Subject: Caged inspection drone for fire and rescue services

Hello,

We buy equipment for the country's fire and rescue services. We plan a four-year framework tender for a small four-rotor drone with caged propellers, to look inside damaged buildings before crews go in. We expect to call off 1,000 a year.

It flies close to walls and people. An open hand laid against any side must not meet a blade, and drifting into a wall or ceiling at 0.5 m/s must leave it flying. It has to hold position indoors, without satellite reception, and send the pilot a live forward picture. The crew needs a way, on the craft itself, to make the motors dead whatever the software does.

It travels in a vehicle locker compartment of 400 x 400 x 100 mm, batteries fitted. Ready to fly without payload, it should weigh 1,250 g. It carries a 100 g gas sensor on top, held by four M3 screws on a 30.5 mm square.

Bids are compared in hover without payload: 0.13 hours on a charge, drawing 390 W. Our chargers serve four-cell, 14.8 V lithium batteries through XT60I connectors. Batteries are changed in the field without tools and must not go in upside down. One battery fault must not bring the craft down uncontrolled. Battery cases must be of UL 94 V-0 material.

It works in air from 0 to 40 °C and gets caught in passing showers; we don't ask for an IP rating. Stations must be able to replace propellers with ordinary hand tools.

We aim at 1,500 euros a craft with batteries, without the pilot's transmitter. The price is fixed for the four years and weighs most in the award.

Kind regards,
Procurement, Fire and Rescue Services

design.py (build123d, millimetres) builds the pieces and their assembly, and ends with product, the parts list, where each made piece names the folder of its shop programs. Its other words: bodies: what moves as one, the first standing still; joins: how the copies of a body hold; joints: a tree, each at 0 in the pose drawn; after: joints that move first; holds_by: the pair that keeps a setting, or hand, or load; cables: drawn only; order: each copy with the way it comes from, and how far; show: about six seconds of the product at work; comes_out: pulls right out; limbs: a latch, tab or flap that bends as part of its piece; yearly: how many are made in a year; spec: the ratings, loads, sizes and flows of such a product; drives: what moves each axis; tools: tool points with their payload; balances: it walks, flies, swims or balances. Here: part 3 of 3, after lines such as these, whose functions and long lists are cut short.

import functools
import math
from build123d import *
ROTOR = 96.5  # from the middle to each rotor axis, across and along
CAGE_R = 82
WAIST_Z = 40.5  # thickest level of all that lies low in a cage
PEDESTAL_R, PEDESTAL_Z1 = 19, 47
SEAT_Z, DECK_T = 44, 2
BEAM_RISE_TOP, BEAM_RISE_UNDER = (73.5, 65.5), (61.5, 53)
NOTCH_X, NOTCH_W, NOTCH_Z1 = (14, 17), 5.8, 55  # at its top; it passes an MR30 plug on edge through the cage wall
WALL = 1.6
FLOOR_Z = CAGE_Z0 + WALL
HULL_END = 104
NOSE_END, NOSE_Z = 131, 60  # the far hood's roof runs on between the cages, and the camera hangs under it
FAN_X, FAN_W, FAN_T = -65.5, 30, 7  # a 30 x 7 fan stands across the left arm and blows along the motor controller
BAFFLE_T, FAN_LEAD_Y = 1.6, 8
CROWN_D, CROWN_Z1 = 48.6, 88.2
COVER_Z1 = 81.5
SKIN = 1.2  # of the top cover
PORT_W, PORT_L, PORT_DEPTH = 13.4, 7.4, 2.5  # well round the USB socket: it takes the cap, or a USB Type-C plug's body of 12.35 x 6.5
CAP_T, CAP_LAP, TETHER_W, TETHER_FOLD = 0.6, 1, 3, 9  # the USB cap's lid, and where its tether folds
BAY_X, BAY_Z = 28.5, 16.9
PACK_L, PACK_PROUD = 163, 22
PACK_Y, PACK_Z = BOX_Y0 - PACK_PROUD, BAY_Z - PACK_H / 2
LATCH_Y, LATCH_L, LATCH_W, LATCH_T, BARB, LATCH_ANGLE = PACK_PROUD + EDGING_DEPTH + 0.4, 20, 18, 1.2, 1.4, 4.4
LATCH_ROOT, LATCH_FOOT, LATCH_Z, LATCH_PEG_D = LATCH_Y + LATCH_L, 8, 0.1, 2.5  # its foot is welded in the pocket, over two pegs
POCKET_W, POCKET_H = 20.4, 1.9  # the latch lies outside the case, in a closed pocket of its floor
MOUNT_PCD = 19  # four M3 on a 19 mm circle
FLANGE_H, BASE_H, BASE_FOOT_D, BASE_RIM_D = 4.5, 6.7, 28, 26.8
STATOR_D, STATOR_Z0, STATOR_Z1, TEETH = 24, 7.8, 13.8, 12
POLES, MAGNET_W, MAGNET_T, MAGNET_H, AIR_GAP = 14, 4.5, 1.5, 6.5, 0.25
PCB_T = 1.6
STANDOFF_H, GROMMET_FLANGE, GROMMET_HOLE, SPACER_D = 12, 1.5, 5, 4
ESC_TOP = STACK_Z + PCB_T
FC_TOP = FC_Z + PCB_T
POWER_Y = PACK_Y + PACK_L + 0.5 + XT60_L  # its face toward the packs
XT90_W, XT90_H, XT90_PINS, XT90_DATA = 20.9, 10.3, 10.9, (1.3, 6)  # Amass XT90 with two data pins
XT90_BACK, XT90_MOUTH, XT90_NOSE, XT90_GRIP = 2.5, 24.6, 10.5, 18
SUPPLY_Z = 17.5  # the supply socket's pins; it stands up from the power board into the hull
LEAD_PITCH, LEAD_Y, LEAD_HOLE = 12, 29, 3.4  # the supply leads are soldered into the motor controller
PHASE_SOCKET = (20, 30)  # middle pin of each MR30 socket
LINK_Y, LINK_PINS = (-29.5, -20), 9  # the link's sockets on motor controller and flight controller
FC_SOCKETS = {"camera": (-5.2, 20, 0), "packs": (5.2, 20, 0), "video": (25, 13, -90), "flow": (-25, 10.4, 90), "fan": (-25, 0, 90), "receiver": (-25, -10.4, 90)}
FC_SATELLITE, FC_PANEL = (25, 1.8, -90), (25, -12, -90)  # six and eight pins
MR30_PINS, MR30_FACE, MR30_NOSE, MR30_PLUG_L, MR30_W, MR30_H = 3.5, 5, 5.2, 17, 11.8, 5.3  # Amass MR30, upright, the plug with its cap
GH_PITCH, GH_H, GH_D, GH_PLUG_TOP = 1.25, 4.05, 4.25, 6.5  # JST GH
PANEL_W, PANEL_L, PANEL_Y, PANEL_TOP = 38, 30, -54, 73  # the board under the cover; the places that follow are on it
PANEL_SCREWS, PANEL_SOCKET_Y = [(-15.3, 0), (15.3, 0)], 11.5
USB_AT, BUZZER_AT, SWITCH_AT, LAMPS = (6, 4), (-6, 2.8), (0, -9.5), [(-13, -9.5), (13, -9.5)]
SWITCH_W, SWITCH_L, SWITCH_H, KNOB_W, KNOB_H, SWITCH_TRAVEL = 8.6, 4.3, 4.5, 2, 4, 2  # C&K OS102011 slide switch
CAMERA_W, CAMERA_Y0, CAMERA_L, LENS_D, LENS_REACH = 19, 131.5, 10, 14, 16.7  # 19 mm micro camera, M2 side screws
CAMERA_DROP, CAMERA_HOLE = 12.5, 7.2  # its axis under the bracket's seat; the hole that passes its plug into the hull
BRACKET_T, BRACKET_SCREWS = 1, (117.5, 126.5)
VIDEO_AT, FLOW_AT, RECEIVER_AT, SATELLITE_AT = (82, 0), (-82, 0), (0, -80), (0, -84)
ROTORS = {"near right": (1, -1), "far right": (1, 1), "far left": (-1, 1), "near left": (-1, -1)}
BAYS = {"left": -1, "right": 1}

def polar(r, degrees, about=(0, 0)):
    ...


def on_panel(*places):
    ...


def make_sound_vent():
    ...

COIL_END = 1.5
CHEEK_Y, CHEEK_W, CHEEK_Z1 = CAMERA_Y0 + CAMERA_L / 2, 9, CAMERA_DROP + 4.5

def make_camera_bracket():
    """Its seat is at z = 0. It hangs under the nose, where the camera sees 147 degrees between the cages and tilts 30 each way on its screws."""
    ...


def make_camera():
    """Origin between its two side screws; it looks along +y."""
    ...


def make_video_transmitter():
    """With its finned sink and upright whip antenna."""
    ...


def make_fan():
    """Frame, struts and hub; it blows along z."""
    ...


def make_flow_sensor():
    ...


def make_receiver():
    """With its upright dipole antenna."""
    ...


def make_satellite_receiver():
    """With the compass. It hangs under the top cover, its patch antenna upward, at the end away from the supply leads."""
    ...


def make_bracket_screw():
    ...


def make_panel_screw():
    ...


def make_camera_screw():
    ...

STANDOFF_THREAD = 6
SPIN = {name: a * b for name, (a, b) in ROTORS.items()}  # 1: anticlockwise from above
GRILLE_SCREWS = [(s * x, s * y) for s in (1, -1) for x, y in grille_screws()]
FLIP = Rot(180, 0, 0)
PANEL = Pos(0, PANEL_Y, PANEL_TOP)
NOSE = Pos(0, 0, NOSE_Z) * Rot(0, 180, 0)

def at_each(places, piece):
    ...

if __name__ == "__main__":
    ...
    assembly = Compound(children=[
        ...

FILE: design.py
        Pos(*on_panel(BUZZER_AT)[0], COVER_Z1 - SKIN) * make_sound_vent(),  # Sound vent-1
        *at_each([PANEL * Pos(*at, -PCB_T) * FLIP for at in PANEL_SCREWS], make_panel_screw()),  # Panel screw
        Pos(FAN_X, 0, FLOOR_Z + FAN_W / 2) * Rot(0, 90, 0) * make_fan(),  # Fan-1
        NOSE * make_camera_bracket(),  # Camera bracket-1
        Pos(0, CHEEK_Y, NOSE_Z - CAMERA_DROP) * make_camera(),  # Camera-1
        *at_each([Pos(s * (CAMERA_W / 2 + BRACKET_T), CHEEK_Y, NOSE_Z - CAMERA_DROP) * Rot(0, 90 * s, 0) for s in (1, -1)], make_camera_screw()),  # Camera screw
        *at_each([NOSE * Pos(0, y, BRACKET_T) for y in BRACKET_SCREWS], make_bracket_screw()),  # Bracket screw
        Pos(*VIDEO_AT, FLOOR_Z) * make_video_transmitter(),  # Video transmitter-1
        Pos(*FLOW_AT, FLOOR_Z) * make_flow_sensor(),  # Flow sensor-1
        Pos(*RECEIVER_AT, FLOOR_Z) * make_receiver(),  # Receiver-1
        Pos(*SATELLITE_AT, COVER_Z1 - SKIN) * make_satellite_receiver(),  # Satellite receiver-1
    ])


# ================================================================ product
OLIVE, BLACK, RED = "#5c5f50 plastic", "#1d1d1f plastic", "#8e1016 plastic"
X, Y, Z = [1, 0, 0], [0, 1, 0], [0, 0, 1]
BELOW = [0, 0, -1]


def copies(name, count, group=1):
    """The copies of a piece that belong to the group-th set of count."""
    return [f"{name}-{(group - 1) * count + k}" for k in range(1, count + 1)]


def pairs(first, second, how):
    """Joins each of first to its mate in second, or to the one copy named."""
    return [[a, b, how] for a, b in zip(first, [second] * len(first) if isinstance(second, str) else second)]


def put(names, way=None, travel=None):
    return {"put": [names] if isinstance(names, str) else names, **({"from": way, "travel": travel} if way else {})}


def made(folder, material, finish):
    return {"folder": folder, "material": material, "finish": finish}


def unit(name, material, finish, grams, **more):
    return {"bought": name, "material": material, "finish": finish, "grams": grams, **more}


def thread(male, d, pitch, start, end):
    return {"male": male, "d": d, "pitch": pitch, "from": start, "to": end}


def propeller_of(n):
    spins = list(SPIN.values())
    return f"{'Anticlockwise' if spins[n - 1] > 0 else 'Clockwise'} propeller-{spins[:n].count(spins[n - 1])}"

def rotor_copies(n):
    single = ("Bell cap", "Rotor ring", "Motor shaft", "Shim", "O-ring", "Shaft washer", "Shaft screw", "Propeller washer", "Propeller nut")
    return [*(f"{name}-{n}" for name in single), *copies("Magnet", POLES, n), *copies("Bearing inner", 2, n), propeller_of(n)]


def motor_joins(n):
    return [*pairs(copies("Bearing outer", 2, n), f"Motor base-{n}", "press"), [f"Stator core-{n}", f"Motor base-{n}", "glue"],
            *pairs(copies("Bearing inner", 2, n), f"Motor shaft-{n}", "press"),  # a push fit by hand; the shaft screw holds the rings to their shoulders
            [f"Motor shaft-{n}", f"Bell cap-{n}", "press"], [f"Rotor ring-{n}", f"Bell cap-{n}", "glue"], *pairs(copies("Magnet", POLES, n), f"Rotor ring-{n}", "glue")]


def motor_steps(n):
    lower, upper = zip(copies("Bearing outer", 2, n), copies("Bearing inner", 2, n))
    bell = [put(f"Bell cap-{n}"), put(f"Motor shaft-{n}", BELOW, 26), put(f"Rotor ring-{n}", BELOW, 20), put(copies("Magnet", POLES, n), BELOW, 20)]
    # the lower bearing goes in last: through its empty seat an anvil backs the upper one's inner ring while the shaft is pushed home
    motor = [put(f"Motor base-{n}"), put(list(upper), Z, 10), put([f"Stator core-{n}", f"Stator winding-{n}"], Z, 12), put(f"@bell {n}", Z, 20),
             put(list(lower), BELOW, 10), *(put(f"{name}-{n}", BELOW, 10) for name in ("Shim", "O-ring", "Shaft washer", "Shaft screw"))]
    return [{"group": f"bell {n}", "steps": bell}, {"group": f"motor {n}", "steps": motor}, put(f"@motor {n}", Z, 45), put(copies("Motor screw", 4, n), BELOW, 15)]


def pack_steps(n):
    core = [put([f"Cells-{n}", f"Pack guard-{n}"]), put(f"Cell pad-{n}", [0, -1, 0], 5), put(copies("Cell strip", 2, n), Z, 5)]
    steps = [put(f"Pack tray-{n}"), put(f"Pack latch-{n}", BELOW, 5), put(f"@core {n}", Z, 25), put(f"Pack lid-{n}", Z, 10), put(f"Pack cap-{n}", [0, -1, 0], 6)]
    return [{"group": f"core {n}", "steps": core}, {"group": f"pack {n}", "steps": steps}, put(f"@pack {n}", [0, -1, 0], PACK_L + 12)]


def way(d, finish, *points, on="frame"):
    return {"d": d, "finish": finish, "through": [[on, list(at), list(heading)] for at, heading in points]}


def phase_lead(a, b, k):
    """From the motor's plug along the spine, through the notch and the beam, up to the winding; k is -1, 0 or 1."""
    low, turn_x, turn_r, y = WAIST_Z + WALL + 1, sum(NOTCH_X) / 2, 7.5 - 1.9 * k, ROTOR - 1.9 * k
    x, top, beside = PHASE_SOCKET[0] + k * MR30_PINS, ESC_TOP + MR30_FACE + MR30_PLUG_L, XT90_W / 2 + 3.2 + 1.9 * k
    points = [((x, PHASE_SOCKET[1], top), Z), ((x, PHASE_SOCKET[1] + 6, top + 6), Y), ((x - 0.5, PHASE_SOCKET[1] + 12, top), (-0.1, 0.1, -1)),
              ((beside + 0.5, POWER_Y - XT90_H - 4, low), Y), ((beside, POWER_Y, low), Y), ((turn_x - turn_r, y - turn_r, low), Y), ((turn_x, y, low), X), ((BEAM_RISE_UNDER[0], y, low), X),
              ((ROTOR - PEDESTAL_R - 1, y, SEAT_Z + 1), X), ((ROTOR - 15.5, y, SEAT_Z + 1), X), ((ROTOR - 9, y, SEAT_Z + STATOR_Z0 - COIL_END - 0.5), (0.3, 0, 1))]
    return way(1.8, "black rubber", *(((a * p[0], b * p[1], p[2]), (a * h[0], b * h[1], h[2])) for p, h in points))


SUPPLY_TOP = SUPPLY_Z + XT90_MOUTH + XT90_GRIP


def supply_lead(side, finish):
    """Arches from the plug over to the motor controller; the arch is the slack for drawing the plug."""
    x0, x1, y0, r = side * XT90_PINS / 2, side * LEAD_PITCH / 2, POWER_Y - XT90_H / 2, 14
    return way(4, finish, ((x0, y0, SUPPLY_TOP), Z), ((x0, y0 - r, SUPPLY_TOP + r), (0, -1, 0)), ((x1, LEAD_Y + r, SUPPLY_TOP + r), (0, -1, 0)),
               ((x1, LEAD_Y, SUPPLY_TOP), BELOW), ((x1, LEAD_Y, ESC_TOP), BELOW))


def link_core(k):
    x, top = (k - (LINK_PINS - 1) / 2) * GH_PITCH, FC_TOP + GH_PLUG_TOP
    return way(1, {8: "red rubber", 7: "black rubber", 1: "black rubber", 0: "red rubber"}.get(k, "white rubber"), ((x, LINK_Y[0], ESC_TOP + GH_PLUG_TOP), Z), ((x, LINK_Y[0], top), Z),
               ((x, sum(LINK_Y) / 2, top + (LINK_Y[1] - LINK_Y[0]) / 2), Y), ((x, LINK_Y[1], top), BELOW))


def signal_lead(socket, *points, d=2):
    return way(d, "grey rubber", ((*socket[:2], FC_TOP + GH_PLUG_TOP), Z), *points)


ARC_Z = FC_TOP + GH_PLUG_TOP + 9
NUMBERS = range(1, len(ROTORS) + 1)
LID_SCREWS = len(GRILLE_SCREWS)
STATOR = "wound outrunner stator 2406, 12 slots, 1900 rpm/V, 14.8 V 22 A"
CORE_PACK = ("lithium-polymer core pack 4S 14.8 V 2000 mAh 30C, protected: tabs welded to its board with fuse, balancing, thermistor and gauge; "
             "60 A out and 4 A in (20 A for a second) through its keyed, flanged XT60I female plug")
SWITCH = "slide switch C&K OS102011MS2Q, changeover, 12 V 0.1 A"
BODY_INSERTS, PANEL_INSERTS = copies("Insert", LID_SCREWS + 8)[:-2], copies("Insert", LID_SCREWS + 8)[-2:]
FC_SOCKET_COPIES = ["Link socket-2", "Satellite socket-1", "Panel socket-1", *copies("Signal socket", len(FC_SOCKETS))]
PANEL_PARTS = ["Panel side socket-1", "USB socket-1", "Drive switch-1", *copies("Lamp", 2)]

product = {
    "name": "Caged quadcopter",
    "yearly": 1000,
    "pieces": {
        "Body": made("body", "PA6-GF30", OLIVE),
        "Grille": made("grille", "PA6-GF30", BLACK),
        "Top cover": made("top_cover", "ASA", OLIVE),  # cover and roof lie in the sun and take no knocks
        "Battery box": made("battery_box", "PC-ABS", OLIVE),
        "Box roof": made("box_roof", "ASA", OLIVE),
        "Bay edging": made("bay_edging", "ABS", "nickel"),
        "Pack tray": made("pack_tray", "PC-ABS V0", BLACK),
        "Pack latch": made("pack_latch", "PC-ABS V0", BLACK),
        "Pack lid": made("pack_lid", "PC-ABS V0", BLACK),
        "Pack cap": made("pack_cap", "PC-ABS V0", BLACK),
        "Panel seal": made("panel_seal", "silicone", "clear"),
        "USB cap": made("usb_cap", "silicone", "black rubber"),
        "Clockwise propeller": made("clockwise_propeller", "PA6-GF30", RED),
        "Anticlockwise propeller": made("anticlockwise_propeller", "PA6-GF30", RED),
        "Motor base": {**made("motor_base", "aluminium 7075-T6", "aluminium"),
                       "threads": [thread(False, 3, 0.5, [*polar(MOUNT_PCD / 2, 45 + 90 * k), 0], [*polar(MOUNT_PCD / 2, 45 + 90 * k), FLANGE_H]) for k in range(4)]},
        "Bell cap": made("bell_cap", "aluminium 6061-T6", "aluminium"),  # does not crack under the lasting stress of the press fit
        "Rotor ring": made("rotor_ring", "mild steel S235", "nickel"),
        "Motor shaft": made("motor_shaft", "stainless steel 303", "stainless steel"),
        "Camera bracket": made("camera_bracket", "aluminium 5052-H32", "aluminium"),
        "Power board": made("power_board", "FR4", "green"),
        "Motor controller": made("motor_controller", "FR4", "green"),
        "Flight controller": made("flight_controller", "FR4", "green"),
        "Panel board": made("panel_board", "FR4", "green"),
        "Stator core": unit(STATOR, "electrical steel", "dark grey steel", 9),
        "Stator winding": unit(STATOR, "copper", "copper", 6),
        "Magnet": unit("neodymium block magnet N48SH 6.5 x 4.5 x 1.5", "neodymium", "nickel", 0.33),
        "Bearing outer": {"bought": "BEARING 684"},
        "Bearing inner": {"bought": "BEARING 684"},
        "Shim": unit("shim ring 4 x 5.5 x 0.3", "brass", "brass", 0.03),
        "O-ring": {"bought": "ORING 4x1"},
        "Shaft washer": {"bought": "ISO7089 M2.5"},
        "Shaft screw": {"bought": "ISO7380 M2.5x5"},
        "Motor screw": {"bought": "ISO7380 M3x6"},
        "Propeller washer": {"bought": "ISO7089 M5"},
        "Propeller nut": {"bought": "ISO7040 M5"},
        "Insert": {"bought": "INSERT M2.5x4"},
        "Box insert": {"bought": "INSERT M2.5x5"},
        "Stack insert": {"bought": "INSERT M3x4"},
        "Payload insert": {"bought": "INSERT M3x4"},
        "Panel screw": {"bought": "ISO7380 M2.5x6"},
        "Lid screw": {"bought": "ISO7380 M2.5x6", "finish": "blackened steel"},
        "Box screw": {"bought": "ISO7380 M2.5x8"},
        "Power screw": {"bought": "ISO7380 M2.5x10", "finish": "blackened steel"},
        "Power nut": {"bought": "CLINCH M2.5"},
        "Bracket screw": {"bought": "ISO7380 M2.5x5"},
        "Stack screw": {"bought": "ISO7380 M3x8"},
        "Camera screw": {"bought": "ISO4762 M2x4"},
        "Foot": {"bought": "FOOT 8x1"},
        "Standoff": unit("hex standoff M3 x 12, male and female", "aluminium", "aluminium", 0.7,
                         threads=[thread(True, 3, 0.5, [0, 0, 0], [0, 0, -STANDOFF_THREAD]), thread(False, 3, 0.5, [0, 0, STANDOFF_H], [0, 0, STANDOFF_H - STANDOFF_THREAD])]),
        "Grommet": unit("damping grommet 4 x 7 for a 5 mm hole", "silicone", "yellow rubber", 0.1),
        "Grommet spacer": unit("spacer sleeve M3, 4 x 4.6", "brass", "brass", 0.2),
        "Cells": unit(CORE_PACK, "lithium polymer", "aluminium", 188),
        "Pack guard": unit(CORE_PACK, "FR4", "yellow plastic", 8),
        "Cell strip": unit("self-adhesive foam tape 6 x 3, 110 long", "foam", "black rubber", 0.15),
        "Cell pad": unit("self-adhesive foam tape 12 x 2, 40 long", "foam", "black rubber", 0.1),
        "Pack socket": unit("XT60I male socket with data pin, upright, 60 A peak", "PA6", "yellow plastic", 3.5),
        "Supply socket": unit("XT90 (2+2) male socket with two data pins, right angle, 90 A peak", "PA6", "yellow plastic", 8),
        "Supply plug": unit("XT90 (2+2) female cable plug with two data pins, 90 A peak", "PA6", "yellow plastic", 7),
        "Motor socket": unit("MR30PB three-pole socket, upright, 30 A peak", "PA6", "yellow plastic", 1.1),
        "Motor plug": unit("MR30 three-pole cable plug, 30 A peak", "PA6", "yellow plastic", 1.2),
        "Link socket": unit("JST GH socket BM09B, 9 pins", "PA6", "white plastic", 0.3),
        "Link plug": unit("JST GH plug GHR-09V, 9 pins", "PA6", "white plastic", 0.2),
        "Satellite socket": unit("JST GH socket BM06B, 6 pins", "PA6", "white plastic", 0.25),
        "Satellite plug": unit("JST GH plug GHR-06V, 6 pins", "PA6", "white plastic", 0.15),
        "Panel socket": unit("JST GH socket BM08B, 8 pins", "PA6", "white plastic", 0.3),
        "Panel side socket": unit("JST GH socket SM08B, side entry, 8 pins", "PA6", "white plastic", 0.3),
        "Panel plug": unit("JST GH plug GHR-08V, 8 pins", "PA6", "white plastic", 0.2),
        "USB socket": unit("USB-C receptacle GT-USB-7051, upright", "stainless steel", "stainless steel", 0.6),
        "Drive switch": unit(SWITCH, "steel", "zinc steel", 0.4),
        "Switch knob": unit(SWITCH, "PA6", "black plastic", 0.05),
        "Lamp": {"bought": "LED 3"},
        "Sound vent": unit("self-adhesive acoustic vent 7 x 0.3, waterproof membrane on a polyester ring", "PET", "black plastic", 0.01),
        "Fan": unit("axial fan 30 x 30 x 7, 5 V 0.6 W, 1.6 l/s", "PBT", "black plastic", 6),
        "Signal socket": unit("JST GH socket BM04B, 4 pins", "PA6", "white plastic", 0.2),
        "Signal plug": unit("JST GH plug GHR-04V, 4 pins", "PA6", "white plastic", 0.1),
        "Camera": unit("micro camera 19 mm, 5 V 0.6 W", "ABS", "black plastic", 6,
                       threads=[thread(False, 2, 0.4, [s * CAMERA_W / 2, 0, 0], [s * (CAMERA_W / 2 - 4), 0, 0]) for s in (1, -1)]),
        "Video transmitter": unit("video transmitter 5.8 GHz with antenna, 5 V 2 W", "aluminium", "aluminium", 8),
        "Flow sensor": unit("optical flow and range sensor, 5 V 0.3 W", "ABS", "black plastic", 2),
        "Receiver": unit("control receiver 2.4 GHz with antenna, 5 V 0.4 W", "FR4", "blue plastic", 2),
        "Satellite receiver": unit("GNSS receiver 18 x 18 with patch antenna and I2C compass, 5 V 0.2 W", "ceramic", "beige plastic", 5),
    },
    "bodies": {
        "frame": ["Body-1"],
        **{f"{name} rotor": rotor_copies(n) for n, name in enumerate(ROTORS, 1)},
        **{f"{side} pack": [f"{name}-{n}" for name in ("Pack tray", "Pack latch", "Pack lid", "Pack cap", "Cells", "Pack guard", "Cell pad")] + copies("Cell strip", 2, n) for n, side in enumerate(BAYS, 1)},
        "knob": ["Switch knob-1"],
    },
    "joins": [
        *(join for n in NUMBERS for join in motor_joins(n)),
        # the knurled inserts are melted in with a hot tip
        *pairs(BODY_INSERTS + copies("Stack insert", 4), "Body-1", "press"),
        *pairs(PANEL_INSERTS + copies("Payload insert", 4), "Top cover-1", "press"),
        *pairs(copies("Box insert", 6), "Battery box-1", "press"),
        *pairs(copies("Bay edging", 2) + copies("Foot", 4), "Battery box-1", "glue"),
        *pairs(copies("Pack lid", 2) + copies("Pack cap", 2), copies("Pack tray", 2) * 2, "glue"),  # methacrylate adhesive in the laps
        *pairs(copies("Pack guard", 2), copies("Pack tray", 2), "glue"),  # the same adhesive fills the flange's pocket, and seals the plug's notch
        *pairs(copies("Pack latch", 2), copies("Pack tray", 2), "weld"),  # ultrasonic
        *pairs(copies("Cells", 2), copies("Pack tray", 2), "glue"),  # double-sided tape on the ridges
        *(join for n in (1, 2) for join in pairs([f"Cell pad-{n}", *copies("Cell strip", 2, n)], f"Cells-{n}", "glue")),
        *pairs(["Supply socket-1", *copies("Pack socket", 2)], "Power board-1", "solder"),
        *pairs(copies("Power nut", 2), "Power board-1", "press"),
        *pairs(["Link socket-1", *copies("Motor socket", 4)], "Motor controller-1", "solder"),
        *pairs(FC_SOCKET_COPIES, "Flight controller-1", "solder"),
        *pairs(PANEL_PARTS, "Panel board-1", "solder"),
        # the plugs come out by hand: sprung pins hold the XT90 and MR30, a latch each GH
        *(join for kind, count in (("Supply", 1), ("Motor", 4), ("Link", 2), ("Signal", len(FC_SOCKETS)), ("Satellite", 1), ("Panel", 1))
          for join in pairs(copies(f"{kind} plug", count), copies(f"{kind} socket", count), "press")),
        ["Panel plug-2", "Panel side socket-1", "press"],
        # double-sided foam tape, which peels off
        *pairs(["Video transmitter-1", "Flow sensor-1", "Receiver-1"], "Body-1", "glue"),
        *pairs(["Satellite receiver-1", "Sound vent-1"], "Top cover-1", "glue"),
        ["Panel seal-1", "Drive switch-1", "press"], ["USB cap-1", "Top cover-1", "press"],
    ],
    "joints": [
        *({"name": name, "type": "hinge", "on": "frame", "moves": f"{name} rotor", "at": [a * ROTOR, b * ROTOR, SEAT_Z + STATOR_Z0], "axis": [0, 0, SPIN[name]]} for name, (a, b) in ROTORS.items()),
        *({"name": f"{side} pack", "type": "slide", "on": "frame", "moves": f"{side} pack", "at": [s * BAY_X, PACK_Y, BAY_Z], "axis": [0, -1, 0], "range": [0, PACK_L + 12],
           "comes_out": True, "after": {f"{side} latch": LATCH_ANGLE}, "holds_by": [f"Pack latch-{n}", f"Bay edging-{n}"]} for n, (side, s) in enumerate(BAYS.items(), 1)),
        {"name": "drive switch", "type": "slide", "on": "frame", "moves": "knob", "at": [*on_panel(SWITCH_AT)[0], PANEL_TOP + SWITCH_H], "axis": X, "range": [0, SWITCH_TRAVEL],
         "holds_by": ["Switch knob-1", "Drive switch-1"]},
    ],
    "limbs": [
        *({"name": f"{side} latch", "of": f"Pack latch-{n}", "box": [[-LATCH_W / 2 - 0.5, LATCH_Y - 0.5, -BARB - 0.5], [LATCH_W / 2 + 0.5, LATCH_ROOT, POCKET_H]],
           "at": [s * BAY_X, PACK_Y + LATCH_ROOT, PACK_Z + LATCH_Z + LATCH_T / 2], "axis": [-1, 0, 0], "range": [0, LATCH_ANGLE]} for n, (side, s) in enumerate(BAYS.items(), 1)),
        {"name": "port lid", "of": "USB cap-1", "box": [[-PORT_W, -PORT_L, -PORT_DEPTH], [PORT_W, TETHER_FOLD, 2 * CAP_T]],
         "at": [USB_AT[0], PANEL_Y + USB_AT[1] + TETHER_FOLD, COVER_Z1 + CAP_T], "axis": [-1, 0, 0], "range": [0, 120]},
    ],
    # 1900 rpm/V is 5 mN m an ampere: 14 A gives the rated torque, 22 A the peak, at which the propeller turns 21,000 rpm
    "drives": [{"joint": name, "by": [f"Stator core-{n}", f"Rotor ring-{n}"], "rated": 0.07, "peak": 0.11, "speed": 21000 * 6, "brake": False} for n, name in enumerate(ROTORS, 1)],
    "tools": [{"on": "Top cover-1", "at": [0, 0, COVER_Z1], "payload_kg": 0.1}],  # screwed to the cover's four M3 inserts
    "balances": True,
    # Rails
    #   VBAT  14.8 V (16.8 V full), 26 A in hover, 56 A rated, 88 A for seconds: two packs, each through its fuse, protection board and keyed XT60I,
    #         and through an ideal diode of its own on the power board (four 1.2 mOhm transistors: 0.3 W in hover, 2.3 W at 88 A), then an XT90
    #         and two 12 AWG leads to the motor controller. No current can enter a pack in the craft, whatever the other's charge, and an empty
    #         bay's pins are dead. Pulling both packs isolates the craft. A pack is charged out of the craft through its plug.
    #         So the bus takes nothing back: a motor brakes only with what the others draw, and not above 17.5 V; disarmed, all four coast.
    #   DRIVE 0.03 A: VBAT behind a transistor on the panel board. The drive switch only sets and clears that transistor's latch, with 5.3 V and 5 mA
    #         at most; while its contact is open (bounce, dirt, wear) the latch keeps its state.
    #   +9V   0.02 A for the twelve gate drivers, from a regulator on the motor controller that is fed from DRIVE.
    #   +5V   0.9 A from a 2 A step-down converter on the flight controller: camera, video transmitter, receiver, flow sensor, satellite receiver, fan.
    #   +3V3  0.15 A on the flight controller (processor, gyro, barometer), from +5V or from USB; 0.03 A on the motor controller (its processors).
    # Loads and inputs
    #   Each motor: its own three half bridges (14 A rated, 22 A peak) on the motor controller, by three 20 AWG leads and an MR30 plug.
    #         Position comes from back-EMF and braking is electric, so there is no encoder or brake lead.
    #   Link, 9 cores: VBAT behind a 1 A fuse, two grounds, four throttle signals, the current signal, and DRIVE.
    #   Camera, video transmitter, flow sensor, receiver, fan: a four-pin plug each on the flight controller; these sockets and the packs'
    #         have +5V and ground on the same pins, so a plug in the wrong one does no harm. Satellite receiver and compass: six cores.
    #   Packs: each one's data pin reaches the flight controller by a lead from the supply plug. It arms only if both answer and lie within 0.3 V,
    #         so that they share the load, and if one drops out it holds the drives to 55 A and lands.
    #   Panel, 8 cores: VBAT, DRIVE and ground, red lamp (drives live), green lamp (state), buzzer, and USB for set-up, logs and all firmware.
    #   Fan: draws air in under the left arm, and blows it along both faces of the motor controller and over the video transmitter, out under the right arm.
    #   Stop: the drive switch takes the gate drivers' supply away, whatever the processors do. The transmitter's switch disarms all four drives
    #         by the receiver's lead. On loss of its signal the craft hovers, then flies home or lands, and disarms on the ground.
    "cables": [
        *(phase_lead(a, b, k) for a, b in ROTORS.values() for k in (-1, 0, 1)),
        supply_lead(1, "red rubber"), supply_lead(-1, "black rubber"),
        *(link_core(k) for k in range(LINK_PINS)),
        signal_lead(FC_SOCKETS["camera"], ((-10, 29, ARC_Z), (-0.3, 1, 0)), ((-11, 60, ARC_Z), Y), ((-5, 84, 64), (0.2, 0.6, -1)),
                    ((0, HULL_END - 4, NOSE_Z - CAMERA_DROP), Y), ((0, CAMERA_Y0, NOSE_Z - CAMERA_DROP), Y)),
        signal_lead(FC_SOCKETS["packs"], ((0, 30, ARC_Z + 1), Y), ((0, POWER_Y - XT90_H / 2 - 12, ARC_Z + 1), Y), ((0, POWER_Y - XT90_H / 2 - 2.5, SUPPLY_TOP), BELOW)),
        signal_lead(FC_SOCKETS["video"], ((34, 12, ARC_Z), X), ((50, 6, 54), BELOW), ((VIDEO_AT[0] - 12.5, 0, FLOOR_Z + 3), X)),
        signal_lead(FC_SOCKETS["flow"], ((-34, 10, ARC_Z), (-1, 0, 0)), ((FAN_X + 6, FAN_LEAD_Y, FLOOR_Z + FAN_W + 1.5), (-1, 0, 0)),
                    ((FAN_X - 12, FAN_LEAD_Y, FLOOR_Z + FAN_W + 1.5), (-1, 0, 0)), ((FLOW_AT[0] - 6, 6, 56), BELOW), ((FLOW_AT[0] - 6, 5, FLOOR_Z + 5), BELOW)),
        signal_lead(FC_SOCKETS["fan"], ((-34, -2, ARC_Z), (-1, -0.2, 0)), ((FAN_X + FAN_T / 2, -9, FLOOR_Z + FAN_W - 2), (-1, 0, 0))),
        signal_lead(FC_SOCKETS["receiver"], ((-16, -17, ARC_Z), (0.6, -1, 0)), ((-9, -34, 64), (0.1, -0.6, -1)), ((-5, -52, 46), (0.2, -1, -0.6)), ((0, RECEIVER_AT[1] + 9.5, FLOOR_Z + 2), (0, -1, 0))),
        # the loops in these two let the cover lift clear before their plugs are pulled
        signal_lead(FC_SATELLITE, ((15, -3, ARC_Z + 1), (-1, -0.6, 0)), ((9, -22, ARC_Z), (0, -1, -0.3)), ((9, -36, 60), (0, -0.4, -1)), ((7, -48, 48), (-0.2, -1, 0)),
                    ((4, -60, 58), (0, -0.3, 1)), ((4, -71, 70), (0, -0.7, 1)), ((4, SATELLITE_AT[1] + 8, COVER_Z1 - SKIN - 5.5), (0, -1, 0.3)), d=2.4),
        signal_lead(FC_PANEL, ((16, -8, ARC_Z + 2), (-1, 0.5, 0)), ((0, 6, ARC_Z + 2), (-1, 0, 0)), ((-10, -4, ARC_Z + 2), (0, -1, 0)),
                    ((0, -28, PANEL_TOP + GH_D / 2), (0, -1, 0)), ((0, PANEL_Y + PANEL_SOCKET_Y - 1.6 + GH_PLUG_TOP, PANEL_TOP + GH_D / 2), (0, -1, 0)), d=2.8),
    ],
    "order": [
        put("Body-1"), put(BODY_INSERTS[:-2] + copies("Stack insert", 4), Z, 45), put(BODY_INSERTS[-2:], BELOW, 30),
        *(step for n in NUMBERS for step in motor_steps(n)),
        {"group": "power board", "steps": [put("Power board-1"), put(copies("Power nut", 2), [0, -1, 0], 5),
                                           put(["Supply socket-1", *copies("Pack socket", 2)], [0, -1, 0], 10)]},
        {"group": "box", "steps": [put("Battery box-1"), put(copies("Box insert", 6), Z, 10), {"put": copies("Bay edging", 2), "path": [[0, 4.5, 0], [0, 0, 35]]},
                                   put("@power board", Z, 35), put(copies("Power screw", 2), Y, 12), put("Box roof-1", Z, 15), put(copies("Foot", 4), BELOW, 5)]},
        put("@box", BELOW, 12), put(copies("Box screw", 6), Z, 55),
        {"group": "motor controller", "steps": [put("Motor controller-1"), put(["Link socket-1", *copies("Motor socket", 4)], Z, 10)]},
        put("@motor controller", Z, 45), put(copies("Standoff", 4), Z, 45),
        put(["Supply plug-1", "Link plug-1", *copies("Motor plug", 4)], Z, 50),
        {"group": "flight controller", "steps": [put("Flight controller-1"), put(FC_SOCKET_COPIES, Z, 10), put(copies("Grommet", 4), Z, 10), put(copies("Grommet spacer", 4), Z, 10)]},
        put("@flight controller", Z, 30), put(copies("Stack screw", 4), Z, 30),
        {"group": "camera", "steps": [put("Camera bracket-1"), put("Camera-1", BELOW, 20), put("Camera screw-1", X, 8), put("Camera screw-2", [-1, 0, 0], 8)]},
        put("@camera", BELOW, 30), put(copies("Bracket screw", 2), BELOW, 30),
        put(["Fan-1", "Video transmitter-1", "Flow sensor-1", "Receiver-1"], Z, 48),
        put(["Link plug-2", "Satellite plug-1", "Panel plug-1", *copies("Signal plug", len(FC_SOCKETS))], Z, 25),
        {"group": "panel", "steps": [put("Panel board-1"), put([*PANEL_PARTS, "Switch knob-1"], Z, 10), put("Panel seal-1", Z, 12), put("Panel plug-2", Y, 10)]},
        {"group": "cover", "steps": [put("Top cover-1"), put(copies("Payload insert", 4), Z, 10), put(PANEL_INSERTS, BELOW, 10), put(["Satellite receiver-1", "Sound vent-1"], BELOW, 10),
                                     put("@panel", BELOW, 25), put(copies("Panel screw", 2), BELOW, 15), put("USB cap-1", Z, 6)]},
        put("@cover", Z, 25), put(copies("Lid screw", LID_SCREWS + 4)[LID_SCREWS:], Z, 30),
        put([propeller_of(n) for n in NUMBERS], Z, 20), put(copies("Propeller washer", 4), Z, 12), put(copies("Propeller nut", 4), Z, 12),
        put(copies("Grille", 2), Z, 10), put(copies("Lid screw", LID_SCREWS), Z, 18),
        *pack_steps(1), *pack_steps(2),
    ],
    "show": [
        {"move": {"right latch": LATCH_ANGLE}, "seconds": 0.2}, {"move": {"right pack": 90}, "seconds": 0.7},
        {"move": {"right pack": 0}, "seconds": 0.7}, {"move": {"right latch": 0}, "seconds": 0.2},
        {"move": {"drive switch": SWITCH_TRAVEL}, "seconds": 0.2},
        {"move": {name: 360 for name in ROTORS}, "seconds": 1.2},
        {"move": {name: 3600 for name in ROTORS}, "seconds": 3.2, "steady": True},
    ],
    "spec": {"grams": 1250, "size": [2 * (ROTOR + CAGE_R), 2 * (ROTOR + CAGE_R), CROWN_Z1], "volts": 14.8, "watts": 390, "run_hours": 0.13},
}
